**Background**

The national food reserve stores flour and grain in 25 kg sacks on pallets. Forklifts now share the aisles with people on foot, and most injuries happen there. The reserve wants driverless pallet carriers that drive under a pallet waiting on a stand, lift it, carry it and set it down. It will buy about 150 a year by open tender. This is a middle-priced machine. Bids are compared on price and upkeep together, so wearing and electrical parts should be obtainable from more than one source.

**Goals**

- Carry 1,000 kg on pallets of 1,200 x 800 and 1,200 x 1,000 mm. The lifting surface is proof-loaded with a quarter more.
- Take pallets from the existing stands. These hold a pallet by its two short ends, across the carrier's way, with its underside 540 mm above the floor and 1,120 mm free between the supports.
- Also accept a pallet set down lengthwise by a forklift.
- Raise the load fully within 10 s, and hold it if power fails.
- Travel at 1.4 m/s fully laden on the level, and climb and stop on 3% ramps.
- Work an 8-hour shift on one charge, driving 60% of the time at 1 m/s, half of that laden.
- Return to work within 10 minutes when the charge runs out.

**Constraints**

- Turn on the spot within a circle of 2.0 m.
- Weigh at most 400 kg empty, for the depots' goods lifts.
- Keep its grip where the floor is 10 mm high or low.
- Work among people to ISO 3691-4, with personnel detection to PL d.
- Work indoors at 5 to 40 °C, in flour dust.
- Suit the depots' 48 V battery chargers.
- Allow a failed electrical unit to be changed without taking off the lifting surface.

**Design reasoning**

**1. The loads behind one tonne**

The pieces add up to about 344 kg empty, without cables. I size the drives for 340 kg, so 1,340 kg laden; the few kilograms more change the laden sums by under 1%.

- Driving: a 3% ramp takes 394 N, rolling at 1.5% takes 197 N and 0.3 m/s² takes 402 N. The sum is 993 N, or 50 N m at each of two 200 mm wheels.
- Lifting: payload and about 68 kg of moving deck weigh 10.5 kN. The proof load alone is 12.26 kN.

**2. Fitting between the stand's supports**

The body is 1,020 wide, which leaves 50 mm a side in the stand. It is 1,506 long over the camera's rim and the rear light lenses. The drive wheels stand at mid-length, so the farthest corner is √(750² + 510²) = 907 mm from the turning centre. Drive wheels 450 mm nearer one end would swing the far corner through a 2.6 m circle.

The lowered deck, with its rubber strips, is 507 high and passes 33 mm under the pallet. An 80 mm stroke lifts the pallet 47 mm clear.

**3. Grip on an uneven floor**

Two drive wheels and four casters on a rigid frame would lose grip over a hollow. Springs are the usual cure, but they may not lift the empty robot. If they give each drive wheel its empty share, 0.77 kN, the 500 N needed when laden asks for a friction of 0.65.

Instead, a rocker on each side joins a drive wheel to the front caster. Its pivot is 200 mm from the wheel and 335 mm from the caster. The drive wheels therefore carry 46% of a centred load, laden or empty: 3 kN each when laden, so 500 N needs a friction of only 0.17. The rocker turns 2.3° each way, which is about 15 mm of floor.

The 30 mm pivot pin sits in a 6 mm S355 hanger outside the rail and a lug inside it. It carries 4.8 kN, up to 73 mm outboard of the hanger's middle when the caster trails outward, so it sees 349 N m and 132 MPa. If a rear caster lifts, one pin carries 6.3 kN: 173 MPa. The front jack bends the frame at the pivot with 2.6 kN x 175 mm = 455 N m. The hanger alone would take that at about 110 MPa.

**4. The driven axes**

| Axis | Needs | Has |
|---|---|---|
| Each wheel | 50 N m | 3.2 N m x 20 x 0.9, just over 57 N m; reducer good for 120 |
| Lift | 10.5 kN | 15 kN set in the drive |

- **Wheels.** Each axle runs in two 32008 taper bearings. The outer one lies inside the dished hub, so the wheel's centre is only 15 mm outboard of that bearing's middle. The reducer's shaft then carries torque only. The aluminium hub has a TPU tyre keyed into twelve blind holes.
- **Casters.** Four twin-wheel casters carry 1.8 kN each and are rated at 500 kg.

**5. Lifting level, and staying up**

A scissor whose arms start 15° from level would need 10.5 / tan 15° = 39 kN of push, and a brake to hold it. Four screws with four motors could fall out of step and tilt the load.

I use four Tr32 x 6 screws turned by one chain and one 600 W motor. Their 3.8° lead angle holds by itself at any friction above about 0.064, even with the chain off. The motor has a brake too. Through 25:1 and 20:24 teeth it gives 49 N m, worth 19.5 kN at 38% efficiency, and 10 mm/s.

The screws only push, through spherical washers with 1.9 mm of play. Four 30 mm posts take the side loads. Braking puts about 0.32 kN on each, 109 mm above its bush with the deck up: 13 MPa.

**6. A deck for both ways of lying**

The S235 deck is 1,480 x 974: a 3 mm plate on nine ribs 50 deep. Lengthways, I checked the proof load spread evenly on an 800 mm pallet lying across, 1.07 kN m between the jacks. At the slotted mid-section this puts about 120 MPa on the lower edges of the four long ribs. Crosswise isn't shown yet: that pallet's end blocks bear on the deck's edges, outside the jacks, and bend the cross ribs where they are slotted.

The lift motor and its three switches lie under the deck, and with a closed plate a failed one would mean taking the deck off. So two hatches lie flush between the ribs, 240 x 200 over the motor and 140 x 140 over the switches. Each is screwed to a welded 8 mm frame and is to be bedded in soft sealant against flour, which isn't in the model yet. The middle rubber strip is cut in five, and one piece lies on the motor's hatch.

The openings cost the ribs little. With all the plate between the inner two long ribs left out of the sum, the lower edges see 121 MPa at mid-length and 98 MPa beside the motor's hatch, where the ribs aren't slotted. An 800 mm pallet lying across sets one block partly on that hatch, with about a ninth of the proof load: 1.36 kN x (208 / 4 - 60 / 8) mm = 61 N m, or 178 MPa if the frame's 32 x 8 side carried it alone.

A pallet lying across overhangs the deck by 113 mm a side, which is where the stand holds it. A four-fold bellows keeps flour off the screws and chain.

**7. Stopping before a person**

The brakes give 2 x 4 N m x 20 / 0.1 m = 1,600 N. Worn by a tenth and going down 3%, that leaves 0.78 m/s². From 1.57 m/s the robot needs 0.71 m to react (0.45 s), 1.58 m to brake and 0.25 m for scanner error and a foot under the ledge: 2.54 m. A contact bumper can't reach that far. The braking needs a friction of 0.24, to be tested on a floury floor; with less, the field must be longer.

Two safety laser scanners with 5 m of protective field stand on opposite corners and look all round, 120 mm above the floor. Ultrasonic sensors at both ends back them up against glass and overhanging things. Scanners, stop buttons and door switches act through a two-channel safety controller.

**8. A shift's energy, and its wiring**

A 48 V, 48 Ah lithium iron phosphate pack gives 2.07 kWh usable. Electronics take 150 W and driving averages 100 W, so it lasts 8.3 h. The pack slides out behind a side door after two thumb screws. Charging contacts at the rear serve the breaks.

48 V power runs through the frame's slots on one side and most signals through those on the other. Motor leads have free loops at the rockers.

**9. Making 150 a year**

- *Frame, rockers, deck, ledges:* sawn tube and laser-cut plate, MIG-welded. Lift pads are faced and pivot seats bored after welding, because welding moves them.
- *Body covers:* 2 mm steel, laser-cut, bent and powder-coated. No press tools at this volume.
- *Axles, housings, hubs, bearing blocks, nut tubes:* turned. The taper bearings' seats are ground.
- *Trays:* laser-cut aluminium.
- *Tyres and light lenses:* moulded.
- *Bought:* motors, reducers, screws, chain, bearings, casters, bellows, battery, scanners and electrical units, with standard flanges and threads where these exist, so that tenders stay open.

**10. Assembly and service**

1. Weld and machine the frame; bolt on the ledges with their sensors.
2. Fit fans, battery fittings and power tray; close the power bay.
3. Build the rockers on the bench; pin them to the frame; add wheels and casters.
4. Fit the end trays and cables.
5. Build the whole lift on its base plate; lower it onto two dowels and bolt it down.
6. Fit end covers, the upper body's end sections, pan, bellows and deck; screw down the deck's two hatches.
7. Slide in the battery; hang the doors.

In service, units on the end trays come out through panel openings of 426 x 88. The power tray slides out sideways. With the deck unloaded, the lift motor is drawn 33 mm off its reducer and lifted out through its hatch; the lift's screws hold the deck meanwhile. The three switches come out on their post, whose two screws are reached with a long ball-ended key. For tensioning the chain, two of the lift gearmotor's four clamping screws are loosened through the motor's hatch and two through plugged holes in the deck.

**11. Check against the brief**

- Payload 1,000 kg: met on paper for a centred load, except for the cross ribs, still to be worked out, and strengthened if they fall short. Proof load: to be tested.
- Stand: met, with 50 mm a side, 33 mm below and 47 mm of lift.
- Forklift loading lengthwise: met. Such a pallet can't then go onto a stand, because a 1,000 mm one overhangs the deck by only 13 mm a side and an 800 mm one not at all.
- Full lift within 10 s: met, 8 s. Holding without power: met on paper; test under vibration.
- 1.4 m/s: met, 1.57 m/s. 3% ramp: met, with 50 of 57 N m to climb, and 1,440 N from worn brakes against 394 N to stop.
- 8-hour shift: to be tested; 8.3 h on paper leaves little for lifts and ramps. Laden at top speed without a pause, expect about 4 h.
- Back at work in 10 minutes: missed until each pack, the spare one too, has its own trolley. The pack weighs 25 kg, which is heavy for one person. The trolley must stand level with the runners, 53 mm above the floor, and the pack must also charge on it, so that nobody has to lift it; this adds to the price. Its low frame, its hold on the robot and its charging plug have still to be worked out, and the change of packs timed. The model doesn't have the trolleys.
- Turning circle 2.0 m: met, 1.81 m.
- 400 kg: expected at about 344 kg and its cables; to be weighed.
- Floor 10 mm high or low: the rockers allow 15 mm under a drive wheel. The frame still stands on four points, so a rear caster may lift and leave one drive wheel with about 2 kN, where 500 N needs a friction of 0.25; grip to be tested.
- ISO 3691-4 and PL d: to be tested; scanners and controller are rated PL d. The fields must be set and proved on site. In a stand the side fields must be off, speed held to 0.3 m/s and the floor marked as a hazard zone. So far the controller picks fields by the wheels' motion alone; a safe signal for the stand has to be added.
- Dust and 5 to 40 °C: bellows and fan filters are fitted; to be tested. The reserve must say whether any aisle is an explosive-dust zone; no unit in the model is rated for one.
- 48 V chargers: the contacts take 60 V and 40 A; the chargers' match to a lithium pack is to be tested.
- Changing units with the deck on: met for the units on the end trays, where the largest, the computer, takes 218 x 58 of 426 x 88; met on paper for the lift motor, which is 206 x 71 with its shaft and passes a clear opening of 216 x 176, and for its three switches, whose post takes 75 x 46 of 116 x 116; to be tested for those on the power tray, whose plugs must first be reached from the sides, and for the wheel motors, which are reached from below.
- Price and upkeep: not costed. Second sources for scanners, drives and battery are still to be confirmed.

One hazard stays open: the scanners map a single plane, so only the ultrasonic sensors and, in front, the camera see what hangs above it, all from under 80 mm high. How much of the load's path they cover must be worked out, and sensors added higher up if they fall short.

design.py (build123d, millimetres) builds the pieces and their assembly, and ends with product, the parts list, where each made piece names the folder of its shop programs. Its other words: bodies: what moves as one, the first standing still; joins: how the copies of a body hold; joints: a tree, each at 0 in the pose drawn; stops: copies that meet at the end of a range; couples: gears, screws, belts and cables; rolls: how it runs on the floor; cables: drawn only; order: each copy with the way it comes from, and how far; show: about six seconds of the product at work; along: threaded on before the wire is fixed; slings: cloth or cord fast to two bodies; in_place: wound, tied or threaded where it sits; carries: the load of its use; yearly: how many are made in a year; spec: the ratings, loads, sizes and flows of such a product; drives: what moves each axis; tools: tool points with their payload; unit: two parts of one bought reducer or screw. Part 1 of 5:

FILE: design.py
"""Under-ride pallet lifter for 1,000 kg: two drive wheels on rockers, four casters and a deck on four self-locking screws.

x runs along the robot, with the camera at -x; the origin is on the floor between the drive wheels.
What is alike at both ends, or on both sides, is drawn once and turned half round for the other.
"""
import math

from build123d import *


# ---------------------------------------------------------------- stock and standard sizes
THIN, SKIN, SHEET, PLATE, STOUT, THICK = 1.5, 2, 3, 4, 6, 8  # steel sheet; each is bent with its thickness as inside radius
PASS = {3: 3.4, 4: 4.5, 5: 5.5, 6: 6.6, 8: 9, 10: 11}  # clearance holes, ISO 273 medium
WIDE = {4: 4.8, 6: 7, 8: 10}  # ISO 273 coarse, for holes that meet a weldment
GAP, SHIM = 1, (16, 10, 1)  # left between weldments; where screws cross it, shims to DIN 988 are picked to fill it
PITCH = {3: 0.5, 4: 0.7, 5: 0.8, 6: 1, 8: 1.25, 10: 1.5}
FINE = 1.5  # pitch of the M22, M25 and M40 threads
SCREW_NUT, AXLE_NUT = (38, 7), (58, 9)  # diameter and height of the shaft nuts KM 5 and KM 8, DIN 981
SUNK = 2.24  # head of a countersunk screw over its thread, ISO 10642
CLINCH_HOLE = {4: 5.4, 5: 6.4, 6: 8.7, 8: 10.5}
STUD_HOLE, STANDOFF_HOLE = 3, 4.2
PANEL_HOLE, PANEL_THREAD = 22.3, 22  # panel fittings, IEC 60947-5-1
DRILL_POINT, JIG_DRILL_POINT = 140, 118
EDGE_BREAK = 0.3  # cut edges that a hand meets are chamfered by this much before coating, or tumbled on small pieces; it is left undrawn

# ---------------------------------------------------------------- body
CLEAR = 45  # ground clearance
BODY_X, BODY_Y, BODY_R = 660, 410, 80  # half length, half width and corner radius of the black body
WAIST = 420  # half the opening for the side door
BODY_TOP = 360
FRAME_X, FRAME_Y, FRAME_TOP = BODY_X - SKIN, BODY_Y - SKIN, 235

RAIL_W, RAIL_H, RAIL_WALL, RAIL_R, RAIL_Y = 60, 40, 3, 6, 250
RAIL_LOW, RAIL_END = FRAME_TOP - RAIL_H, FRAME_X - PLATE
BULKHEAD_FLANGE, EAR_Y = 50, (292, 350, 395)
ANGLE_LEG, ANGLE_X = 40, 535
ANGLE_TOP = BODY_TOP - SKIN
ANGLE_SCREW_Y, HEADER_SCREW_X, BELT_SCREW_X = 384, (-250, 0, 250), (455, 520)
WEB_X, FLOOR_Y = 130, 398  # the two webs stand either side of the drive bay; the doors shut against the battery's floor
BAY_X, BAY_W = (WEB_X + SHEET + WAIST) / 2, WAIST - WEB_X - SHEET
BOX_Y, BOX_LIP, BOX_SCREW_X, BOX_SCREW_Z = RAIL_Y + RAIL_W / 2, 22, (-110, 0, 110), 58  # the power bay is a box, shut below and all round
CABLE_SLOT, CABLE_SLOT_Y, CABLE_SLOT_Z = (120, 36), 150, 207
FAN, FAN_HOLES, FAN_DEEP, FAN_Y, FAN_Z, FILTER = 80, 71.5, 25, 48, 122, (92, 8)
GRILLE, GRILLE_SLOT, GRILLE_PITCH = (44, 70, 76, 70, 44), 10, 14.5  # slots that guard each fan
CASTER_X, CASTER_Y, CASTER_H, CASTER_HOLES, CASTER_TOP = 535, 300, 140, (80, 105), (108, 133)  # 100 mm twin caster, plate holes 80 x 105
CASTER_D, CASTER_TRAIL, CASTER_PLATE, CASTER_TREAD, CASTER_CROWN = 100, 45, 6, (10, 37), 2
DOOR_SWITCH, DOOR_SWITCH_AT, DOOR_SWITCH_SCREWS, SWITCH_GAP, CATCH_Z = (40, 26, 12), (380, 100), 18, 1.5, 66
LEG_H = RAIL_LOW - CASTER_H - THICK
PAD, PAD_X, PAD_BOLT_X, PAD_DOWEL_X, DOWEL_D, DOWEL_LONG = (250, 48), 300, (208, 303), 188, 10, 18
JACK_PAD, JACK_PAD_Y, TOW_HOLE = (50, 70), 160, 20

# The sizes of ledges, end covers and belts are measured from the body's end face.
NOSE, BACK = 90, WAIST - BODY_X
LEDGE_Y, LEDGE_TOP, LEDGE_SETBACK = 510, 92, 27
LEDGE_IN = FRAME_Y + GAP
LEDGE_GAP = LEDGE_TOP - PLATE - CLEAR - SHEET
LEDGE_MID = CLEAR + SHEET + LEDGE_GAP / 2
LEDGE_CUT = 73  # the wall behind the ledge cuts the corner
LEDGE_SCREW_Y, LEDGE_SCREW_X = (-270, -110, 110, 270), 452
LEDGE_CABLE_Y, LEDGE_CABLE_D = (-190, 0), 22  # an M12 plug passes beside the other lead
LIP, LIP_Z, LIP_Y, LIP_X = 160, 58, 305, -128
CHEEK_X, GUSSET_X, TOE = -159, -55, (400, 486, -60, -90)
CAMERA_BOX_Y = 190
CAMERA, CAMERA_RIM, CAMERA_SCREWS = (124, 29), (142, 37), 95
LIDAR_AT, LIDAR_TURN = (30, -450), 45  # each lidar turns its blind quarter to the body, so that its fan runs along an end and a side
LIDAR_COLLAR, LIDAR_RING, LIDAR_DOME = 72, 64, 60
LIDAR, LIDAR_R, LIDAR_HOLES, LIDAR_PLAY = 80, 14, (48, 36), 1  # the case of a compact safety laser scanner, sunk in the ledge
LIDAR_BASE, LIDAR_FLOOR, LIDAR_NOTCH, LIDAR_WALL_END = 112, 3, 48, 50
LIDAR_BASE_H, FIN_SLOT, FIN_DEEP, FIN_PITCH, FINS = LEDGE_GAP - GAP, 4, 2, 9, 11
LIDAR_PLATE, LIDAR_PLATE_SCREW = (94, 76, 76), (33, 58)  # its width, how far it reaches inward from the lidar's axis, and its width there
PLUG_REACH, KEY_HOLE = 70, 12  # openings for the lidar's plugs and the camera's screws
SONAR_Y, SONAR_Z, SONAR_HOLE, SONAR_BACK = 260, 75, 18, 21
COVER_SCREW_Y, COVER_SCREW_Z = 230, (120, 220)
COVER_SIDE_X, COVER_SIDE_Z = 445, (112, 212)
BRACKET_Y, BRACKET_W, BRACKET_LEGS, BRACKET_SCREW, BRACKET_SCREW_Z, BRACKET_NUT_X = (-288, 0, 288), 80, (60, 42), 18, 205, 40
BELT_LOW, BELT_Y = FRAME_TOP, 505
BELT_H = BODY_TOP - BELT_LOW - SKIN
RECESS_X, RECESS_Y, SILL_Z = 20, 235, 258
POD_Y, POD_STEP, POD_CUT = 385, 28, 97  # each corner is stepped back and cut at 45 degrees
POD_X = NOSE - POD_STEP - POD_CUT
POD_PATH = [(RECESS_X - SKIN, RECESS_Y), (NOSE, RECESS_Y), (NOSE, POD_Y), (NOSE - POD_STEP, POD_Y), (POD_X, POD_Y + POD_CUT), (POD_X, BELT_Y), (BACK, BELT_Y), (BACK, BODY_Y + GAP)]
STOP_Z, LIGHT_Z, LIGHT_Y, LIGHT_X = 297, 331, 316, -123
LENS, LIGHT_BOARD, LIGHT_STUDS, LEDS, LED_PITCH, BOARD_T = (86, 16), (112, 22), 100, 6, 13.6, 1.6
LIGHT_PLUGS = (-2 * LED_PITCH, 2 * LED_PITCH)
FITTING_Z = 310
CONTROL_Y = {"Aerial": -190, "Key switch": -112, "Reset button": 0, "Service socket": (86, 134)}
ISOLATOR_Y, CHARGE_Y, CHARGE_STUDS, CHARGE_SCREWS, CHARGE_HIGH, CHARGE_BACK = 150, 0, 70, 150, 64, 24
ISOLATOR_FLANGE, ISOLATOR_BODY, ISOLATOR_SCREWS = 68, 52, (54, 54)
PANEL_SCREWS, PANEL_OPENING = (448, 70), (426, 88)
CLIP_X, CLIP_Y, CLIP_Z = 640, (-220, 0, 220), 351
HINGE_X = (-375, 0, 375)
HINGE_Z, HINGE, HINGE_HOLES, HINGE_OFF, HINGE_LEAF = 326, 46, (26, 30), 6.5, 5
DOOR_X, DOOR_LOW, DOOR_LIP, SEAM, HEADER_TOP = WAIST - 2, CLEAR + 0.5, BODY_Y - FLOOR_Y, 0.6, 107

# ---------------------------------------------------------------- deck
DECK_X, DECK_Y, DECK_CUT, DECK_TOP = 740, 487, (165, 146), 505
DECK_PLAN = [(DECK_X, -DECK_Y + DECK_CUT[1]), (DECK_X, DECK_Y - DECK_CUT[1]), (DECK_X - DECK_CUT[0], DECK_Y), (-DECK_X + DECK_CUT[0], DECK_Y),
             (-DECK_X, DECK_Y - DECK_CUT[1]), (-DECK_X, -DECK_Y + DECK_CUT[1]), (-DECK_X + DECK_CUT[0], -DECK_Y), (DECK_X - DECK_CUT[0], -DECK_Y)]
PAN_Z, RIM_H, COLLAR_H, CUFF = 390, 35, 30, 1
PAN_LOW = PAN_Z + SKIN - THIN
RIM_Z = (PAN_Z, DECK_TOP - RIM_H)
RIM_SCREW_X, RIM_SCREW_Y, RIM_SCREW_Z = (-360, 0, 360), (-156, 156), SKIN + COLLAR_H / 2
FOLDS, FOLD_OUT, FOLD_IN = 4, 14, 36
POST_X, POST_Y, POST_D = 490, 418, 36
NECK = (430, 309)
ZIGS, ZIG_PITCH, ZIG_DEEP, ZIG_TAB, ZIG_LONG, ZIG_X, ZIG_SCREWS = 7, 68, 26, 92, 240, -615, (170, 580)
STROKE, OVERRUN = 80, 3
GRIP, GRIP_Y = (1200, 60, 2), (-405, 0, 405)  # rubber strips under the pallet's rows of blocks
DECK_TOOLING = (1000, 2 * GRIP_Y[-1])  # four holes under the outer strips, by which the deck plate is held for chamfering and hung for coating
GRIP_CUT = GRIP[0] / 5  # the middle strip is cut in five, and the second piece lies on the motor's hatch
MOTOR_HATCH, SWITCH_HATCH = ((GRIP_CUT, 200), (-GRIP_CUT, 0)), ((140, 140), (318, -115))  # size and middle of each opening
HATCH_LAP, HATCH_RIM, HATCH_SCREW, HATCH_R = 12, 20, 7, 6  # how far a hatch's frame reaches inward and outward from the opening's edge, and its screws inward

# ---------------------------------------------------------------- lift: all of it
JACK_X, JACK_Y, GUIDE_X, GUIDE_Y = 375, RAIL_Y, 255, RAIL_Y  # jacks and guides all stand on the pads, over the rails
BASE_Z = FRAME_TOP + THICK
BASE_TOP = BASE_Z + THICK
SCREW_D, LEAD, JOURNAL_D, SCREW_LONG = 32, 6, 25, 136  # Tr32 x 6 to ISO 2904: at 3.8 degrees of lead it holds the load by itself
NUT_D, NUT_H, NUT_FLANGE, NUT_FLANGE_H, NUT_PCD = 45, 48, 70, 14, 58  # bronze flange nut for Tr32 x 6, six holes evenly spaced
THRUST_D, THRUST_W = 52, 15  # 7205 angular contact bearings, paired
BLOCK_D, BLOCK_FLANGE, BLOCK_FLANGE_H, BLOCK_PCD, BLOCK_SPIGOT, BLOCK_FLOOR, BLOCK_BORE = 76, 116, 12, 98, 60, 13, 45
BLOCK_H, CAP_PCD = BLOCK_FLOOR + 2 * THRUST_W, 64
SPACER_H, SPROCKET_H, TOOTH_W = 13, 25, 7.2
SPROCKET_Z = BASE_TOP + BLOCK_H + SPACER_H
SHOULDER_Z = SPROCKET_Z + SPROCKET_H
NUT_Z = SHOULDER_Z + 5
CHAIN_PITCH, ROLLER_D, CHAIN_W, TEETH, PINION_TEETH, TOOTH_TIP = 12.7, 8.51, 17, 24, 20, 2.6  # 08B-1 roller chain, ISO 606, with its width over the pins
SPROCKET_R, PINION_R = (CHAIN_PITCH / 2 / math.sin(math.pi / teeth) for teeth in (TEETH, PINION_TEETH))
TRACK, TRACK_GROOVE, TRACK_FLOOR, TRACK_POST = (24, 17), 13, 6, 45  # the guide profile in which each long span of the chain lies
SIDE_TRACK, END_TRACK = (640, 400), (390, 240)  # length, and span between the posts
DECK_LOW = DECK_TOP - SHEET
SEAT, SEAT_Z, SEAT_HOLE, SEAT_ACCESS = 76, 488, 20.6, 36  # eight square seats between the deck's ribs, for nut tubes and guide posts
SPHERE_D, SPHERE_H, SPHERE_R, SPHERE_BORE = 30, 9, 22, (17, 19)  # spherical washer and conical seat, DIN 6319 C and D for M16
TUBE_Z, TUBE_TOP, TUBE_ROOF, TUBE_PCD, TUBE_SPIGOT = NUT_Z + NUT_FLANGE_H, SEAT_Z - SPHERE_H, 9, 56, 16.8
KEEPER, KEEPER_Z = (28, 9, 3), SEAT_Z + THICK + 0.5  # half a millimetre above its seat, so that the deck tilts and shifts on the tubes
YOKE_W, YOKE_SLOT = 60, (37, 31)
RIB_H, RIB_END_H, RIB_OFF = 50, 28, (SEAT + SHEET) / 2
LONG_RIB_Y = [s * (JACK_Y + off) for s in (-1, 1) for off in (-RIB_OFF, RIB_OFF)]
CROSS_RIB_X = (-560, -JACK_X - RIB_OFF, 0, JACK_X + RIB_OFF, 560)
BUSH_D, BUSH_LONG, BUSH_FLANGE, BUSH_LIP, BUSH_PLAY = 34, 26, 42, 2, 0.1  # flanged bush 30 x 34 x 26, ISO 3547, lined with PTFE: it needs no grease
GUIDE_D, GUIDE_FOOT, GUIDE_HOUSING_D, GUIDE_HOUSING_H, GUIDE_PCD, GUIDE_BORE = 30, (70, 30), 56, 210, 57, 43
STOP_WASHER, REST_PAD, REST_PAD_H = (40, THICK), (41, 18), 6
GUIDE_LOW = REST_PAD_H + STOP_WASHER[1]
GUIDE_STEP = GUIDE_LOW + STROKE + OVERRUN + BUSH_LIP
GUIDE_LONG = SEAT_Z - BASE_TOP - GUIDE_LOW
GUIDE_SPIGOT, CIRCLIP_GROOVE, CIRCLIP_T, CIRCLIP_UP = (20, 13), (19, 1.3), 1.2, THICK + 0.2  # circlip DIN 471 for a shaft of 20
PINION_X, TAKE_UP = -82, (-2, 16)  # 256 links fit as drawn, with 126 degrees of wrap on the pinion; 16 mm takes up two links
BRIDGE_SPAN, BRIDGE_H, BRIDGE_FOOT, BRIDGE_W, BRIDGE_BOLT_X, BRIDGE_BOLT_Y, BRIDGE_ACCESS = 100, 85, 64, 110, (-86, 96), 42, 14
LIFT_FACE_Z = BASE_TOP + BRIDGE_H + PLATE
LIFT_RATIO, LIFT_PILOT, LIFT_PCD, LIFT_SHAFT, LIFT_HEAD_Z, LIFT_HEAD_X = 25, 40, 56, 14, 102, 50
LIFT_MOTOR = dict(flange=60, spigot=50, pcd=70, shaft=14, long=120, bolt=4)
END_WASHER = (22, 5.5, 3)
TENSION_X, TENSION_Z, TENSION_BOLT, TENSION_SCREWS = PINION_X - 121, 24, 100, (-26, 28)
SENSOR_POST_Y, SENSOR_SCREWS = -180, (-30, 24)
# One switch counts a sprocket's teeth; the lower edge of a nut's flange meets the second and leaves the third, 1 mm before the ends of the stroke.
SENSOR_Z = (SPROCKET_Z + TOOTH_W / 2, NUT_Z + 1, NUT_Z + STROKE - 1)
SENSOR_NOSE, SENSOR_TAIL = 26, 32

# ---------------------------------------------------------------- wheel drives, measured outward from the middle: all but the wheel
WHEEL_D, WHEEL_W, WHEEL_IN, TREAD = 200, 65, 330, 8
AXLE_Z, WHEEL_RATIO = WHEEL_D / 2, 20
HUB_D, HUB_BORE, HUB_DISH, HUB_WEB, HUB_RECESS, HUB_PILOT, HUB_PCD = WHEEL_D - 2 * TREAD, 166, 48, 8, 100, 50, 68
HUB_RIB, HUB_KEY, HUB_KEYS = (1.5, 20), (8, 5), 12  # a rib holds the tyre sideways; blind holes in the rib, which it fills, carry the torque
CARRIER_IN, CARRIER_T, CARRIER_HALF, CARRIER_EYE = 295, 12, 55, 36
CARRIER_OUT = CARRIER_IN + CARRIER_T
PILOT_D, PILOT_LEAD_IN, DRIVE_PCD = 80, 0.5, 100  # output flange of the planetary reducer
TAPER_BORE, TAPER_D, TAPER_W, TAPER_GAP = 40, 68, 19, 6  # 32008 tapered roller bearings, back to back
TAPER_AT = (313, 313 + TAPER_W + TAPER_GAP)
HOUSING_IN, HOUSING_OUT, HOUSING_D, HOUSING_FLANGE, HOUSING_FLANGE_H = 301, 366, 84, 118, 10
AXLE_IN, AXLE_FLANGE, AXLE_FLANGE_H, AXLE_BORE, AXLE_KEYED, AXLE_MOUTH, AXLE_THREAD = 301, 86, 10, 20, 40, 30, 14
SEAL_BORE, SEAL_W = 50, 8
REDUCER_LONG = 105
WHEEL_MOTOR = dict(flange=80, spigot=70, pcd=90, shaft=19, long=110, bolt=5)
BRAKE_LONG, ENCODER_LONG = 32, 24

# ---------------------------------------------------------------- rockers: all of it
# Each joins a drive wheel to the front caster. The drive wheels so carry 46% of the weight, laden or empty, and each pair of casters 27%.
PIVOT_X, PIVOT_Z = -200, CASTER_H + THICK + RAIL_W / 2
ARM_X, ARM_Y = (-580, -100), CARRIER_OUT + RAIL_H / 2  # the rails' tube, on edge
BOSS_D, BOSS_LONG, BOSS_IN, BOSS_HOLE = 44, 90, BOX_Y + STOUT + BUSH_LIP, 44.2
PIN_D, PIN_SEAT, PIN_END, END_PLAY = 30, 30.04, 22, 0.5
PIN_IN, PIN_SHOULDER, PIN_OUT = RAIL_Y - RAIL_W / 2 - STOUT + END_PLAY, RAIL_Y - RAIL_W / 2, BOSS_IN + BOSS_LONG + BUSH_LIP + END_PLAY
HANGER_LOW, HANGER_TOP, PIVOT_LUG_W = 150, FRAME_TOP - RAIL_R, 70
BUFFER, BUFFER_X = (40, 30), -605
NOTCH_W, NOTCH_TOP, NOTCH_PLATE_TOP, NOTCH_PLATE_Y, NOTCH_SCREW_Y, NOTCH_SCREW_Z = 48, 221, 139, (283, 385), (293, 370), (65, 120)
# A rocker turns until its buffer meets the rail, or its arm the notch plate: 15 mm of floor either way, under the drive wheel.
ROCK_UP = math.degrees(math.asin((RAIL_LOW - PIVOT_Z) / (PIVOT_X - BUFFER_X + BUFFER[0] / 2)))
ROCK_DOWN = math.degrees(math.atan((PIVOT_Z - RAIL_W / 2 - NOTCH_PLATE_TOP) / (PIVOT_X + WAIST + 2 * PLATE)))

# ---------------------------------------------------------------- electrics: all of it
BATTERY, BATTERY_Y = (250, 524, 130), -88
RUNNER, RUNNER_X, RUNNER_Y, RUNNER_RAMP, RUNNER_SCREW_Y = (40, 570, 6), 100, -111, 30, (-220, 0, 220)  # from the sill to the stop; the ramp in degrees
SIDE_GUIDE, GUIDE_FLARE, BATTERY_PLAY = (13, 566, 12), (6, 40), 2.5
SIDE_GUIDE_X = (BATTERY[0] + SIDE_GUIDE[0]) / 2 + BATTERY_PLAY
FLOOR_TOP = CLEAR + SKIN
BATTERY_Z = FLOOR_TOP + RUNNER[2]
STOP_FOOT, STOP_SCREWS, PLUG, PLUG_Z, PLUG_SCREWS, PLUG_FLANGE, PLUG_BACK = 45, (120, 30), (70, 30), 65, 92, 5, 40
PLUG_LEAD_IN, STOP_SLOT, FERRULE_D = 3, 6, 10.5
POLE_X, POLE_D, POLE_NOSE, POLE_LUG = 21, 8, 36, 3
POWER_TRAY, POWER_FEET, MOUNT_H = (256, 540), (220, 380), 15
POWER_TRAY_Z = FLOOR_TOP + MOUNT_H
TRAY_LUG = 24
END_TRAY, END_TRAY_X, END_TRAY_SCREWS = (170, 2 * RAIL_Y + RAIL_W + 2 * TRAY_LUG), 560, (130, 2 * RAIL_Y + RAIL_W + TRAY_LUG)
IO_BOARD, IO_HOLES, IO_AT, IO_STANDOFF = (160, 100), (150, 90), (0, -212), 12
# Supply (JST VH), bus (XH, four poles), inputs (XH, three) and outputs (XH, two) each have a plug of their own, so that no lead fits where it does harm.
IO_PLUGS = {"supply": (-60, 42), "bus": (-15, 42), "chain": (15, 42), "dock": (35, 42), "mirror": (55, 42),
            "front lights": (-55, -42), "fan 1": (-33, -42), "fan 2": (-20, -42), "buzzer": (5, -42), "charge": (30, -42), "rear lights": (55, -42)}
EAR, SOCKET_H = 14, 8
# length, width, height and number of sockets of each unit on the trays
UNITS = {"Servo drive": (170, 80, 45, 7), "Fuse block": (150, 30, 32, 6), "Bus bar": (150, 26, 24, 6), "Brake chopper": (150, 36, 40, 2),
         "Converter 24 V": (76, 60, 36, 3), "Converter 12 V": (76, 60, 36, 4),
         "Computer": (190, 120, 50, 10), "Ethernet switch": (100, 60, 30, 5), "Safety controller": (140, 70, 50, 9), "Sonar unit": (64, 96, 42, 4), "Buzzer": (36, 36, 24, 1),
         "Main fuse": (80, 30, 26, 2), "Contactor": (66, 54, 48, 3), "Precharge resistor": (60, 22, 16, 2), "Service fuse": (50, 22, 20, 2),
         "Charge fuse": (80, 30, 26, 2), "Charge diode": (80, 40, 26, 3)}
# where they stand on their tray, and the main fuse on the battery's floor: x, y, angle
POWER_UNITS = [("Servo drive", 10, -42, 0), ("Servo drive", 10, 42, 0), ("Servo drive", 10, 126, 0), ("Fuse block", 0, 186, 0), ("Bus bar", 0, 217, 0), ("Brake chopper", 0, 251, 0),
               ("Converter 24 V", -58, -120, 0), ("Converter 12 V", 58, -120, 0)]
CONTROL_UNITS = [("Computer", 10, 0, 90), ("Ethernet switch", 0, 180, 0), ("Safety controller", 0, -166, 0), ("Sonar unit", 0, -RAIL_Y, 90)]
SWITCH_UNITS = [("Contactor", -20, 95, 0), ("Contactor", -20, 20, 0), ("Contactor", -20, -60, 0), ("Precharge resistor", 58, 55, 90),
                ("Service fuse", -20, 150, 0), ("Service fuse", 58, -30, 90), ("Service fuse", 58, 140, 90),
                ("Charge fuse", -20, 200, 0), ("Charge diode", -20, -120, 0), ("Buzzer", -20, -175, 0), ("Sonar unit", 0, -RAIL_Y, 90)]
FLOOR_UNITS = [("Main fuse", POLE_X + 20, 340, 0)]
# the further sockets of the safety controller, beside its row
SAFETY_PORTS = {"front lidar": (32, 22), "rear lidar": (54, 22), "left speed": (54, -22), "right speed": (32, -22)}

# ---------------------------------------------------------------- the load
PALLET, PALLET_H, BOARD, PALLET_BLOCK, PALLET_BLOCK_AT = (1200, 990), 125, 19, (170, 130), (490, 405)
STACK, STACK_X, LAYERS, LAYER_H = (1050, 930), -45, 5, 150

LOW = (Align.CENTER, Align.CENTER, Align.MIN)
HIGH = (Align.CENTER, Align.CENTER, Align.MAX)


# ================================================================ sketches and features that many pieces share
def grid(width, height):
    """The corners of a rectangle about the origin."""
    return [(i * width / 2, j * height / 2) for i in (-1, 1) for j in (-1, 1)]


def ring(pcd, count, start=0):
    """Points on a pitch circle."""
    turns = [math.radians(start + 360 * k / count) for k in range(count)]
    return [(pcd / 2 * math.cos(a), pcd / 2 * math.sin(a)) for a in turns]


def moved_left(path, by, closed=False):
    """A path moved to its left, with mitred corners."""
    points = [Vector(p[0], p[1]) for p in path]
    ways = [(b - a).normalized() for a, b in zip(points, points[1:] + points[:1])]
    before, after = (ways[-1:] + ways[:-1], ways) if closed else (ways[:1] + ways[:-1], ways[:-1] + ways[-2:-1])
    moved = [p + Vector(-u.Y - v.Y, u.X + v.X) * (by / (1 + u.dot(v))) for p, u, v in zip(points, before, after)]
    return [(p.X, p.Y) for p in moved]


def outline(corners, soften=fillet):
    """A closed sketch; a third number rounds its corner to that radius."""
    area = sum(a[0] * b[1] - a[1] * b[0] for a, b in zip(corners, [*corners[1:], corners[0]]))
    with BuildSketch() as sketch:
        Polygon(*[c[:2] for c in corners[::1 if area > 0 else -1]], align=None)
        for c in corners:
            if len(c) > 2 and c[2]:
                soften(sketch.vertices().sort_by_distance(c[:2])[0], c[2])
    return sketch.sketch


def both_sides(half):
    """An outline from its half at +y."""
    return [*half, *[(c[0], -c[1], *c[2:]) for c in reversed(half)]]


def both_ends(half):
    """An outline from its half at +x."""
    return [*half, *[(-c[0], *c[1:]) for c in reversed(half)]]


def bent_faces(path, t, radius):
    """The corners, with their radii, of both faces of a bent sheet that lies left of path."""
    left = [None, *[(b[0] - a[0]) * (c[1] - b[1]) > (b[1] - a[1]) * (c[0] - b[0]) for a, b, c in zip(path, path[1:], path[2:])], None]
    right_face = [(*p, 0 if turn is None else radius + t * turn) for p, turn in zip(path, left)]
    left_face = [(*p, 0 if turn is None else radius + t * (not turn)) for p, turn in zip(moved_left(path, t), left)]
    return right_face, left_face


def strip(path, t, radius=None):
    """The section of a bent sheet that lies left of path."""
    right_face, left_face = bent_faces(path, t, radius or t)
    return outline(right_face + left_face[::-1])


def turn(section):
    """Revolves a half section of (radius, z) corners about z; a third number is that corner's chamfer."""
    revolve(Plane.XZ * outline(section, chamfer), Axis.Z)


def sleeve(outside, bore, low, high, edge=0):
    """The half section of a plain ring."""
    return [(bore / 2, low, edge), (outside / 2, low, edge), (outside / 2, high, edge), (bore / 2, high, edge)]


def holes(plane, spots, d, reach=THICK):
    """Round holes through what lies within reach of the plane."""
    with Locations(plane), Locations(*spots):
        Cylinder(d / 2, 2 * reach, mode=Mode.SUBTRACT)


def windows(plane, spots, size, radius, reach=THICK):
    """Openings with round corners; a radius of half the height makes a slot."""
    with BuildSketch(plane) as sketch:
        with Locations(*spots):
            SlotOverall(*size) if 2 * radius == size[1] else RectangleRounded(*size, radius)
    extrude(sketch.sketch, amount=reach, both=True, mode=Mode.SUBTRACT)


def countersunk(plane, spots, m):
    """Holes for countersunk screws whose heads lie flush with the plane."""
    holes(plane, spots, PASS[m])
    with Locations(plane), Locations(*spots):
        Cone(PASS[m] / 2, SUNK * m / 2, (SUNK * m - PASS[m]) / 2, align=HIGH, mode=Mode.SUBTRACT)


def tapped(plane, spots, m, deep):
    """Blind threads under the plane, drilled three pitches deeper."""
    core, drilled = (m - PITCH[m]) / 2, deep + 3 * PITCH[m]
    point = core / math.tan(math.radians(DRILL_POINT / 2))
    with BuildPart() as hole:
        turn([(0, 0), (m / 2, 0), (m / 2, -deep), (core, -deep), (core, -drilled), (0, -drilled - point)])
    with Locations(plane), Locations(*spots):
        add(hole.part, mode=Mode.SUBTRACT)


def slab(size, t, radius=0, z=0):
    """A rectangular plate or block on the plane at height z."""
    with BuildSketch(Plane.XY.offset(z)) as sketch:
        RectangleRounded(*size, radius) if radius else Rectangle(*size)
    extrude(sketch.sketch, amount=t)


def hollow_section(size, wall, radius):
    with BuildSketch() as sketch:
        RectangleRounded(*size, radius)
        RectangleRounded(size[0] - 2 * wall, size[1] - 2 * wall, radius - wall, mode=Mode.SUBTRACT)
    return sketch.sketch


def upright(x, y, z, angle):
    """The plane of a wall through that point, looking outward at that angle from +x."""
    a = math.radians(angle)
    return Plane((x, y, z), (-math.sin(a), math.cos(a), 0), (math.cos(a), math.sin(a), 0))


UNDER = Plane((0, 0, 0), (1, 0, 0), (0, 0, -1))


# ================================================================ frame, MIG-welded
def make_rail():
    with BuildPart() as rail:
        extrude(Plane.YZ * hollow_section((RAIL_W, RAIL_H), RAIL_WALL, RAIL_R), amount=RAIL_END, both=True)
        top = Plane.XY.offset(RAIL_H / 2)
        holes(top, [(s * x, 0) for s in (-1, 1) for x in PAD_BOLT_X], 12)  # room for the tips of the lift's bolts
    return rail.part


def rail_notch():
    """The corners of the notch in which a rail lies, from the middle outward."""
    inner, outer = RAIL_Y - (RAIL_W + GAP) / 2, RAIL_Y + (RAIL_W + GAP) / 2
    return [(inner, FRAME_TOP), (inner, RAIL_LOW), (outer, RAIL_LOW), (outer, FRAME_TOP)]


def cable_slots(across=(-CABLE_SLOT_Y, CABLE_SLOT_Y)):
    windows(Plane.YZ, [(y, CABLE_SLOT_Z) for y in across], CABLE_SLOT, CABLE_SLOT[1] / 2)


def make_bulkhead():
    """Closes an end bay; its flanges take the end cover and the ledge, its ears the top angles."""
    with BuildPart() as bulkhead:
        plan = strip([(BULKHEAD_FLANGE, FRAME_Y), (0, FRAME_Y), (0, -FRAME_Y), (BULKHEAD_FLANGE, -FRAME_Y)], PLATE)
        extrude(Plane.XY.offset(CLEAR) * plan, amount=BODY_TOP)
        ear_top, shoulder = ANGLE_TOP - SHEET, ANGLE_TOP - ANGLE_LEG
        face = [*rail_notch(), (EAR_Y[0], FRAME_TOP, 8), (EAR_Y[1], ear_top, 8), (EAR_Y[2], ear_top), (EAR_Y[2], shoulder), (BODY_Y, shoulder), (BODY_Y, 0)]
        extrude(Plane.YZ * outline(both_ends(face)), amount=BULKHEAD_FLANGE, mode=Mode.INTERSECT)
        cable_slots()
        for s in (-1, 1):
            holes(Plane.XZ.offset(s * FRAME_Y), [(COVER_SIDE_X - WAIST, z) for z in COVER_SIDE_Z], CLINCH_HOLE[6])
            holes(Plane.XZ.offset(s * FRAME_Y), [(LEDGE_SCREW_X - WAIST, LEDGE_MID)], WIDE[8])
    return bulkhead.part


NOTCH_SPOTS = [(y, z) for y in NOTCH_SCREW_Y for z in NOTCH_SCREW_Z]


def make_front_bulkhead():
    """It also carries the fans, and is notched from below for the rockers."""
    with BuildPart() as bulkhead:
        add(make_bulkhead())
        for s in (-1, 1):
            for k, long in enumerate(GRILLE, -(len(GRILLE) // 2)):
                windows(Plane.YZ, [(s * FAN_Y, FAN_Z + k * GRILLE_PITCH)], (long, GRILLE_SLOT), GRILLE_SLOT / 2)
            holes(Plane.YZ, [(s * FAN_Y + y, FAN_Z + z) for y, z in grid(FAN_HOLES, FAN_HOLES)], 4)
            windows(Plane.YZ, [(s * ARM_Y, CLEAR)], (NOTCH_W, 2 * (NOTCH_TOP - CLEAR)), RAIL_R)
            holes(Plane.YZ, [(s * y, z) for y, z in NOTCH_SPOTS], PASS[6])
    return bulkhead.part


def make_notch_plate():
    """Ties a notch shut under the rocker, and is its lower stop."""
    with BuildPart() as plate:
        inner, outer = NOTCH_PLATE_Y
        extrude(outline([(inner, CLEAR, 4), (outer, CLEAR, 4), (outer, NOTCH_PLATE_TOP, 4), (inner, NOTCH_PLATE_TOP, 4)]), amount=PLATE)
        holes(Plane.XY, NOTCH_SPOTS, 6)
    return plate.part


def make_front_web():
    """Shuts the power bay off from the drive bay; the wheel motors' leads take the middle slot."""
    with BuildPart() as web:
        extrude(Plane.YZ * outline(both_ends([*rail_notch()[:2], (BOX_Y, RAIL_LOW), (BOX_Y, CLEAR)])), amount=SHEET)
        cable_slots((-CABLE_SLOT_Y, 0, CABLE_SLOT_Y))
    return web.part


def make_web():
    """Shuts the battery off from the drive bay, and carries the doors' switches and catches."""
    with BuildPart() as web:
        extrude(Plane.YZ * outline(both_ends([*rail_notch(), (BOX_Y + 15, FRAME_TOP), (FLOOR_Y, 120, 20), (FLOOR_Y, CLEAR)])), amount=SHEET)
        cable_slots()
        holes(Plane.YZ, [(s * DOOR_SWITCH_AT[0], z + up * DOOR_SWITCH_SCREWS / 2) for s in (-1, 1) for z in (DOOR_SWITCH_AT[1], CATCH_Z) for up in (-1, 1)], 4)
    return web.part


COVER_SPOTS = [(s * COVER_SCREW_Y, z) for s in (-1, 1) for z in COVER_SCREW_Z]
BRACKET_SPOTS = [(y + s * BRACKET_SCREW, BRACKET_SCREW_Z) for y in BRACKET_Y for s in (-1, 1)]


def make_end_plate():
    with BuildPart() as plate:
        half = BODY_Y - BODY_R
        extrude(Plane.YZ * outline(both_ends([(half, FRAME_TOP), (half, CLEAR)])), amount=PLATE)
        windows(Plane.YZ, [(-105, 138), (105, 138)], (190, 90), 15)
        holes(Plane.YZ, COVER_SPOTS + BRACKET_SPOTS, CLINCH_HOLE[6])
        holes(Plane.YZ, [(y, LEDGE_MID) for y in LEDGE_SCREW_Y], WIDE[8])
        holes(Plane.YZ, [(s * CAMERA_SCREWS / 2, LEDGE_MID) for s in (-1, 1)], KEY_HOLE)
        holes(Plane.YZ, [(y, LEDGE_MID) for y in LEDGE_CABLE_Y], LEDGE_CABLE_D)
    return plate.part


def make_tray_floor():
    """The bottom of the power bay; its lips take the side covers."""
    with BuildPart() as floor:
        extrude(Plane.YZ * strip([(-BOX_Y, BOX_LIP), (-BOX_Y, 0), (BOX_Y, 0), (BOX_Y, BOX_LIP)], SKIN), amount=BAY_W / 2, both=True)
        holes(Plane.XY, grid(*POWER_FEET), CLINCH_HOLE[6])
        holes(Plane.XZ, [(x, BOX_SCREW_Z - CLEAR) for x in BOX_SCREW_X], CLINCH_HOLE[5], BOX_Y)
    return floor.part


def make_side_cover():
    """Shuts the power bay between floor and hanger; the tray comes out this way."""
    with BuildPart() as cover:
        half, top = BAY_W / 2 - GAP, HANGER_LOW - GAP
        extrude(outline(both_ends([(half, CLEAR + SKIN, 2), (half, top, 2)])), amount=SHEET)
        holes(Plane.XY, [(x, BOX_SCREW_Z) for x in BOX_SCREW_X], PASS[5])
    return cover.part


RUNNER_SPOTS = [(s * RUNNER_X, RUNNER_Y + y) for s in (-1, 1) for y in RUNNER_SCREW_Y]
SIDE_GUIDE_SPOTS = [(s * SIDE_GUIDE_X, RUNNER_Y + y) for s in (-1, 1) for y in RUNNER_SCREW_Y]


def battery_stop_screws():
    return [(s * STOP_SCREWS[0] / 2, BATTERY_Y + end * (BATTERY[1] / 2 + STOP_SCREWS[1])) for end in (-1, 1) for s in (-1, 1)]


def make_battery_floor():
    with BuildPart() as floor:
        slab((BAY_W, 2 * FLOOR_Y), SKIN)
        holes(Plane.XY, RUNNER_SPOTS, CLINCH_HOLE[5])
        holes(Plane.XY, battery_stop_screws(), CLINCH_HOLE[6])
        holes(Plane.XY, SIDE_GUIDE_SPOTS + unit_screws(FLOOR_UNITS), CLINCH_HOLE[4])
    return floor.part


def make_caster_shelf():
    """Carries a rear caster, and spans from bulkhead to end plate; +y is outward."""
    with BuildPart() as shelf:
        back, front = WAIST + PLATE - CASTER_X, RAIL_END - CASTER_X
        x, y = CASTER_TOP[0] / 2, CASTER_TOP[1] / 2
        extrude(outline([(back, -25), (-x, -y), (-26, -86), (26, -86), (x, -y), (front, -30), (front, 20), (x, y), (-x, y), (back, 25)]), amount=THICK)
        holes(Plane.XY, grid(*CASTER_HOLES), 10)
        holes(Plane.XY, [(0, RAIL_Y - CASTER_Y)], 12)  # vents the leg
    return shelf.part


def make_caster_leg():
    with BuildPart() as leg:
        extrude(hollow_section((RAIL_H, RAIL_W), RAIL_WALL, RAIL_R), amount=LEG_H)
    return leg.part


def make_hanger():
    """Lies along a rail's outside, deepens it under the jacks, and carries the rocker's pin."""
    with BuildPart() as hanger:
        over_reducer = HANGER_LOW + 12
        edge = [(-WAIST, HANGER_TOP), (-WAIST, HANGER_LOW), (-WEB_X, HANGER_LOW), (-90, over_reducer, 30), (60, over_reducer, 30), (WEB_X, RAIL_LOW), (WEB_X, HANGER_TOP)]
        extrude(outline(edge), amount=STOUT)
        holes(Plane.XY, [(PIVOT_X, PIVOT_Z)], PIN_SEAT)
    return hanger.part


def make_pivot_lug():
    """On the rail's inside; the pin's shoulder is drawn against it."""
    with BuildPart() as lug:
        extrude(outline(both_ends([(PIVOT_LUG_W / 2, HANGER_TOP - PIVOT_Z), (PIVOT_LUG_W / 2, HANGER_LOW - PIVOT_Z, 20)])), amount=STOUT)
        holes(Plane.XY, [(0, 0)], PIN_END)
    return lug.part


def make_jack_pad():
    """Takes a toe jack under the empty robot, or a tow hook in its hole."""
    with BuildPart() as pad:
        extrude(outline(both_sides([(-JACK_PAD[0], JACK_PAD[1] / 2, 20), (0, JACK_PAD[1] / 2)])), amount=THICK)
        holes(Plane.XY, [(-JACK_PAD[0] / 2, 0)], TOW_HOLE)
    return pad.part


def make_tray_lug():
    with BuildPart() as lug:
        slab((TRAY_LUG, TRAY_LUG), THICK, 2)
        holes(Plane.XY, [(0, 0)], 6)
    return lug.part


def make_lift_pad():
    """All four are milled to one plane after welding."""
    with BuildPart() as pad:
        slab(PAD, THICK, 4)
        holes(Plane.XY, [(x - PAD_X, 0) for x in PAD_BOLT_X], 8)
        holes(Plane.XY, [(PAD_DOWEL_X - PAD_X, 0)], DOWEL_D)
    return pad.part


def hinge_holes(dz):
    return [(x + s * HINGE_HOLES[0] / 2, dz) for x in HINGE_X for s in (-1, 1)]


ANGLE_SCREW_X = (*HEADER_SCREW_X, *BELT_SCREW_X, *[-x for x in BELT_SCREW_X])


def make_top_angle():
    """Runs along the top of a side; the door hangs on it."""
    with BuildPart() as angle:
        extrude(Plane.YZ * strip([(ANGLE_LEG, 0), (0, 0), (0, -ANGLE_LEG)], SHEET), amount=ANGLE_X, both=True)
        holes(Plane.XY, [(x, FRAME_Y - ANGLE_SCREW_Y) for x in ANGLE_SCREW_X], CLINCH_HOLE[6])
        holes(Plane.XZ, hinge_holes(HINGE_Z + HINGE_HOLES[1] / 2 - ANGLE_TOP), 4)
    return angle.part


# ================================================================ ledges, MIG-welded
def ledge_inside(start=BACK):
    """Where a ledge meets the frame, from the corner to the door."""
    return [(-SKIN, LEDGE_IN - LEDGE_CUT), (-SKIN - LEDGE_CUT, LEDGE_IN), (start, LEDGE_IN)]


LIDAR_SEAT = Pos(*LIDAR_AT) * Rot(0, 0, LIDAR_TURN)  # the lidar's back, with its plugs, is toward +y


def lidar_outline(half, back):
    """Round in front; back gives the corners behind, on the side of +x."""
    with BuildSketch() as sketch:
        Circle(half)
        add(outline(both_ends([(half, 0), *back])))
    return sketch.sketch


def lidar_plate_screws():
    return [(s * LIDAR_PLATE_SCREW[0], LIDAR_PLATE_SCREW[1]) for s in (-1, 1)]


def make_ledge_top():
    """The notch behind the lidar lets fingers at its plugs."""
    with BuildPart() as top:
        extrude(outline(both_sides([*ledge_inside(), (BACK, LEDGE_Y, 2), (NOSE, LEDGE_Y, 3)])), amount=PLATE)
        lidar = Plane(LIDAR_SEAT)
        extrude(lidar * lidar_room((LIDAR_NOTCH / 2, PLUG_REACH)), amount=PLATE, mode=Mode.SUBTRACT)
        holes(lidar, lidar_plate_screws(), 4)
    return top.part


def make_lidar_plate():
    """Frames the lidar and covers the notch."""
    with BuildPart() as plate:
        half, reach, tip = LIDAR_PLATE[0] / 2, LIDAR_PLATE[1], LIDAR_PLATE[2] / 2
        extrude(lidar_outline(half, [(half, half, 8), (tip, reach, 8)]), amount=SKIN)
        holes(Plane.XY, [(0, 0)], LIDAR_COLLAR + 2 * LIDAR_PLAY)
        holes(Plane.XY, lidar_plate_screws(), PASS[4])
    return plate.part


def lidar_screws(centre=LIDAR_AT):
    spots = [Pos(*centre) * Rot(0, 0, LIDAR_TURN) * Pos(x, y) for x, y in grid(*LIDAR_HOLES)]
    return [(p.position.X, p.position.Y) for p in spots]


def make_ledge_sole():
    """Reaches the edge under the camera, the lidar and the free corner, and is set back between them."""
    with BuildPart() as sole:
        x, y, lidar = NOSE - LEDGE_SETBACK, LEDGE_Y - LEDGE_SETBACK, LIDAR_AT[1] + LIDAR_BASE / 2 + 7
        edge = [(BACK, -LEDGE_Y, 2), (NOSE, -LEDGE_Y, 3), (NOSE, lidar, 2), (x, lidar), (x, -CAMERA_BOX_Y), (NOSE, -CAMERA_BOX_Y, 2 * SHEET), (NOSE, CAMERA_BOX_Y, 2 * SHEET),
                (x, CAMERA_BOX_Y), (x, TOE[0]), (NOSE, TOE[1]), (NOSE, LEDGE_Y, 3), (TOE[2], LEDGE_Y), (TOE[3], y), (BACK + 12, y), (BACK + 12, LEDGE_Y), (BACK, LEDGE_Y, 2)]
        extrude(outline(edge + both_sides(ledge_inside()[::-1])), amount=SHEET)
        countersunk(UNDER, [(x, -y) for x, y in lidar_screws()], 3)
    return sole.part


def make_ledge_wall():
    """The ledge's back, by which it is bolted to the frame"""
    with BuildPart() as wall:
        extrude(strip(both_sides(ledge_inside(BACK + PLATE)[::-1]), PLATE), amount=LEDGE_GAP)
        mid = LEDGE_GAP / 2
        holes(Plane.YZ, [(y, mid) for y in LEDGE_SCREW_Y], CLINCH_HOLE[8])
        holes(Plane.YZ, [(y, mid) for y in LEDGE_CABLE_Y], LEDGE_CABLE_D)
        holes(Plane.YZ, [(s * CAMERA_SCREWS / 2, mid) for s in (-1, 1)], KEY_HOLE)
        for s in (-1, 1):
            holes(Plane.XZ.offset(s * LEDGE_IN), [(LEDGE_SCREW_X - BODY_X, mid)], CLINCH_HOLE[8])
    return wall.part


def make_ledge_web():
    with BuildPart() as web:
        x, y = NOSE - LEDGE_SETBACK, LEDGE_Y - LEDGE_SETBACK
        extrude(strip([(x, LIDAR_AT[1] + LIDAR_BASE / 2 + 2), (x, y), (BACK + PLATE, y)], SHEET), amount=LEDGE_GAP)
        holes(Plane.YZ.offset(x), [(s * CAMERA_SCREWS / 2, LEDGE_GAP / 2) for s in (-1, 1)], PASS[4])
        holes(Plane.YZ.offset(x), [(0, LEDGE_GAP / 2)], LEDGE_CABLE_D)
        holes(Plane.YZ.offset(x), [(s * SONAR_Y, SONAR_Z - CLEAR - SHEET) for s in (-1, 1)], SONAR_HOLE)
    return web.part


def make_ledge_nose():
    """The box in the middle of the rear ledge"""
    with BuildPart() as nose:
        extrude(strip([(-LEDGE_SETBACK, -CAMERA_BOX_Y), (0, -CAMERA_BOX_Y), (0, CAMERA_BOX_Y), (-LEDGE_SETBACK, CAMERA_BOX_Y)], SHEET), amount=LEDGE_GAP)
    return nose.part


def make_camera_box():
    with BuildPart() as box:
        add(make_ledge_nose())
        windows(Plane.YZ, [(0, LEDGE_GAP / 2)], (CAMERA[0] + 1, CAMERA[1] + 1), (CAMERA[1] + 1) / 2)
    return box.part


def make_ledge_gusset():
    with BuildPart() as gusset:
        Box(PLATE, LEDGE_Y - LEDGE_IN - PLATE, LEDGE_GAP, align=LOW)
    return gusset.part


def make_ledge_cheek():
    with BuildPart() as cheek:
        extrude(strip([(BACK + PLATE - CHEEK_X, 0), (0, 0), (0, LEDGE_Y - LEDGE_IN - PLATE)], SHEET), amount=LEDGE_GAP)
    return cheek.part


def make_ledge_lip():
    with BuildPart() as lip:
        extrude(outline(both_sides([(0, LIP / 2), (LEDGE_SETBACK, LIP / 2, 3)])), amount=PLATE)
    return lip.part


def lidar_room(*notch):
    """The pocket for the lidar, and its notch through these corners."""
    pocket = LIDAR / 2 + LIDAR_PLAY
    return lidar_outline(pocket, [(pocket, pocket, LIDAR_R + LIDAR_PLAY), (LIDAR_NOTCH / 2, pocket), *notch])


def lidar_base_room():
    """Behind the lidar the whole corner of the base is open."""
    half = LIDAR_BASE / 2
    return lidar_room((LIDAR_NOTCH / 2, LIDAR_WALL_END), (half, LIDAR_WALL_END), (half, LIDAR_BASE))


def make_lidar_base():
    """Seats the lidar and leads its heat to the ribbed face; the notch lets its plugs out."""
    with BuildPart() as base:
        slab((LIDAR_BASE, LIDAR_BASE), LIDAR_BASE_H, 3)
        extrude(Pos(0, 0, LIDAR_FLOOR) * Rot(0, 0, LIDAR_TURN) * lidar_base_room(), amount=LIDAR_BASE_H, mode=Mode.SUBTRACT)
        holes(Plane.XY, lidar_screws((0, 0)), PASS[3])
        with Locations((LIDAR_BASE / 2, 0, 0)), GridLocations(0, FIN_PITCH, 1, FINS):
            Box(2 * FIN_DEEP, FIN_SLOT, LIDAR_BASE_H, align=LOW, mode=Mode.SUBTRACT)
    return base.part

# ================================================================ covers
def make_end_cover():
    with BuildPart() as cover:
        plan = strip([(BACK, -BODY_Y), (0, -BODY_Y), (0, BODY_Y), (BACK, BODY_Y)], SKIN, BODY_R - SKIN)
        extrude(plan, amount=BELT_LOW - LEDGE_TOP - GAP)
        holes(Plane.YZ, [(y, z - LEDGE_TOP) for y, z in COVER_SPOTS + BRACKET_SPOTS], WIDE[6])
        for s in (-1, 1):
            holes(Plane.XZ.offset(s * BODY_Y), [(COVER_SIDE_X - BODY_X, z - LEDGE_TOP) for z in COVER_SIDE_Z], WIDE[6])
    return cover.part


def make_belt_bracket():
    with BuildPart() as bracket:
        extrude(Plane.XZ * strip([(BRACKET_LEGS[0], 0), (0, 0), (0, -BRACKET_LEGS[1])], SHEET), amount=BRACKET_W / 2, both=True)
        holes(Plane.YZ, [(s * BRACKET_SCREW, BRACKET_SCREW_Z - BELT_LOW) for s in (-1, 1)], WIDE[6])
        holes(Plane.XY, [(BRACKET_NUT_X, s * BRACKET_SCREW) for s in (-1, 1)], WIDE[6])
    return bracket.part


def pod_faces(side):
    """The planes of a pod's two lights and of its stop button, on its outside."""
    z = BELT_LOW + SKIN
    lights = [upright(NOSE, side * LIGHT_Y, LIGHT_Z - z, 0), upright(LIGHT_X, side * BELT_Y, LIGHT_Z - z, side * 90)]
    return lights, upright(POD_X + POD_CUT / 2, side * (POD_Y + POD_CUT / 2), STOP_Z - z, side * 45)


def make_pod_wall_a():
    """One corner of a belt, from the recess round to the door."""
    with BuildPart() as wall:
        extrude(strip(POD_PATH, SKIN), amount=BELT_H)
        lights, stop = pod_faces(1)
        for face in lights:
            windows(face, [(0, 0)], (LENS[0] + 0.6, LENS[1] + 0.6), 2.3, PLATE)
            holes(face, [(-LIGHT_STUDS / 2, 0), (LIGHT_STUDS / 2, 0)], STUD_HOLE, PLATE)
        holes(stop, [(0, 0)], PANEL_HOLE)
    return wall.part


def make_pod_wall_b():
    with BuildPart() as wall:
        add(make_pod_wall_a())
        mirror(about=Plane.XZ, mode=Mode.REPLACE)
    return wall.part


def belt_nuts():
    return [(BRACKET_NUT_X, y + s * BRACKET_SCREW) for y in BRACKET_Y for s in (-1, 1)]


def make_belt_floor():
    with BuildPart() as floor:
        outside = bent_faces(POD_PATH, SKIN, SKIN)[0][2:-1]
        inside = [(BACK, FRAME_Y + GAP), (GAP - SKIN, FRAME_Y + GAP, BODY_R - SKIN)]
        extrude(outline(both_sides(outside + inside)), amount=SKIN)
        holes(Plane.XY, belt_nuts(), CLINCH_HOLE[6])
    return floor.part


def make_belt_top():
    """Lies inside the walls, flush with their upper edge."""
    with BuildPart() as top:
        inside = bent_faces(POD_PATH, SKIN, SKIN)[1]
        extrude(outline(both_sides([*inside, (BACK, POD_PATH[-1][1])])), amount=SKIN)
        holes(Plane.XY, [(POST_X - BODY_X, s * POST_Y) for s in (-1, 1)], CLINCH_HOLE[6])
        holes(Plane.XY, [(x - BODY_X, s * ANGLE_SCREW_Y) for x in BELT_SCREW_X for s in (-1, 1)], WIDE[6])
    return top.part


def make_sill():
    """The floor of the recess and the band under it."""
    with BuildPart() as sill:
        extrude(Plane.XZ * strip([(0, BELT_LOW + SKIN - SILL_Z), (0, 0), (RECESS_X - SKIN - NOSE, 0)], SKIN), amount=RECESS_Y, both=True)
    return sill.part


PANEL_Z = (BODY_TOP + SILL_Z) / 2
PANEL_UP = FITTING_Z - PANEL_Z
CONTROL_SPOTS = [CONTROL_Y["Aerial"], CONTROL_Y["Key switch"], CONTROL_Y["Reset button"], *CONTROL_Y["Service socket"]]


def make_panel_frame():
    """Backs a panel all round; with the panel off, the units and fuses on the tray behind are changed through it"""
    with BuildPart() as frame:
        with Locations((0, BELT_LOW + SKIN + (BELT_H - SKIN) / 2 - PANEL_Z)):
            Box(2 * (RECESS_Y + SKIN), BELT_H - SKIN, SHEET, align=HIGH)
        windows(Plane.XY, [(0, 0)], PANEL_OPENING, 8)
        holes(Plane.XY, grid(*PANEL_SCREWS), CLINCH_HOLE[4])
    return frame.part


def panel_blank():
    slab((2 * RECESS_Y - GAP, BODY_TOP - SILL_Z - GAP), -SKIN)
    holes(Plane.XY, grid(*PANEL_SCREWS), WIDE[4])


def make_control_panel():
    with BuildPart() as panel:
        panel_blank()
        holes(Plane.XY, [(y, PANEL_UP) for y in CONTROL_SPOTS], PANEL_HOLE)
    return panel.part


def make_charge_panel():
    """The rear panel: isolator, second aerial and charging contacts"""
    with BuildPart() as panel:
        panel_blank()
        holes(Plane.XY, [(CONTROL_Y["Aerial"], PANEL_UP)], PANEL_HOLE)
        holes(Plane.XY, [(ISOLATOR_Y, PANEL_UP)], ISOLATOR_BODY + 1)
        holes(Plane.XY, [(ISOLATOR_Y + u, PANEL_UP + v) for u, v in grid(*ISOLATOR_SCREWS)], CLINCH_HOLE[4])
        holes(Plane.XY, [(CHARGE_Y + s * CHARGE_STUDS / 2, PANEL_UP) for s in (-1, 1)], PANEL_HOLE)
        holes(Plane.XY, [(CHARGE_Y + s * CHARGE_SCREWS / 2, PANEL_UP) for s in (-1, 1)], CLINCH_HOLE[6])
    return panel.part


def make_header():
    """The fixed strip over a door, which also closes the top of the body as far as the lift's neck."""
    with BuildPart() as header:
        extrude(Plane.YZ * strip([(HEADER_TOP, 0), (0, 0), (0, HINGE_Z + SEAM / 2 - BODY_TOP)], SKIN), amount=WAIST - GAP, both=True)
        holes(Plane.XY, [(x, BODY_Y - ANGLE_SCREW_Y) for x in HEADER_SCREW_X], WIDE[6])
        holes(Plane.XZ, hinge_holes(HINGE_Z + HINGE_HOLES[1] / 2 - BODY_TOP), WIDE[4])
    return header.part


def make_door():
    with BuildPart() as door:
        low = DOOR_LOW - HINGE_Z
        extrude(Plane.YZ * strip([(0, -SEAM / 2), (0, low), (DOOR_LIP, low)], SKIN), amount=DOOR_X, both=True)
        holes(Plane.XZ, hinge_holes(-HINGE_HOLES[1] / 2), CLINCH_HOLE[4])
    return door.part


# ================================================================ pan, bellows and deck
def deck_plan(inset):
    return moved_left(DECK_PLAN, inset, closed=True)
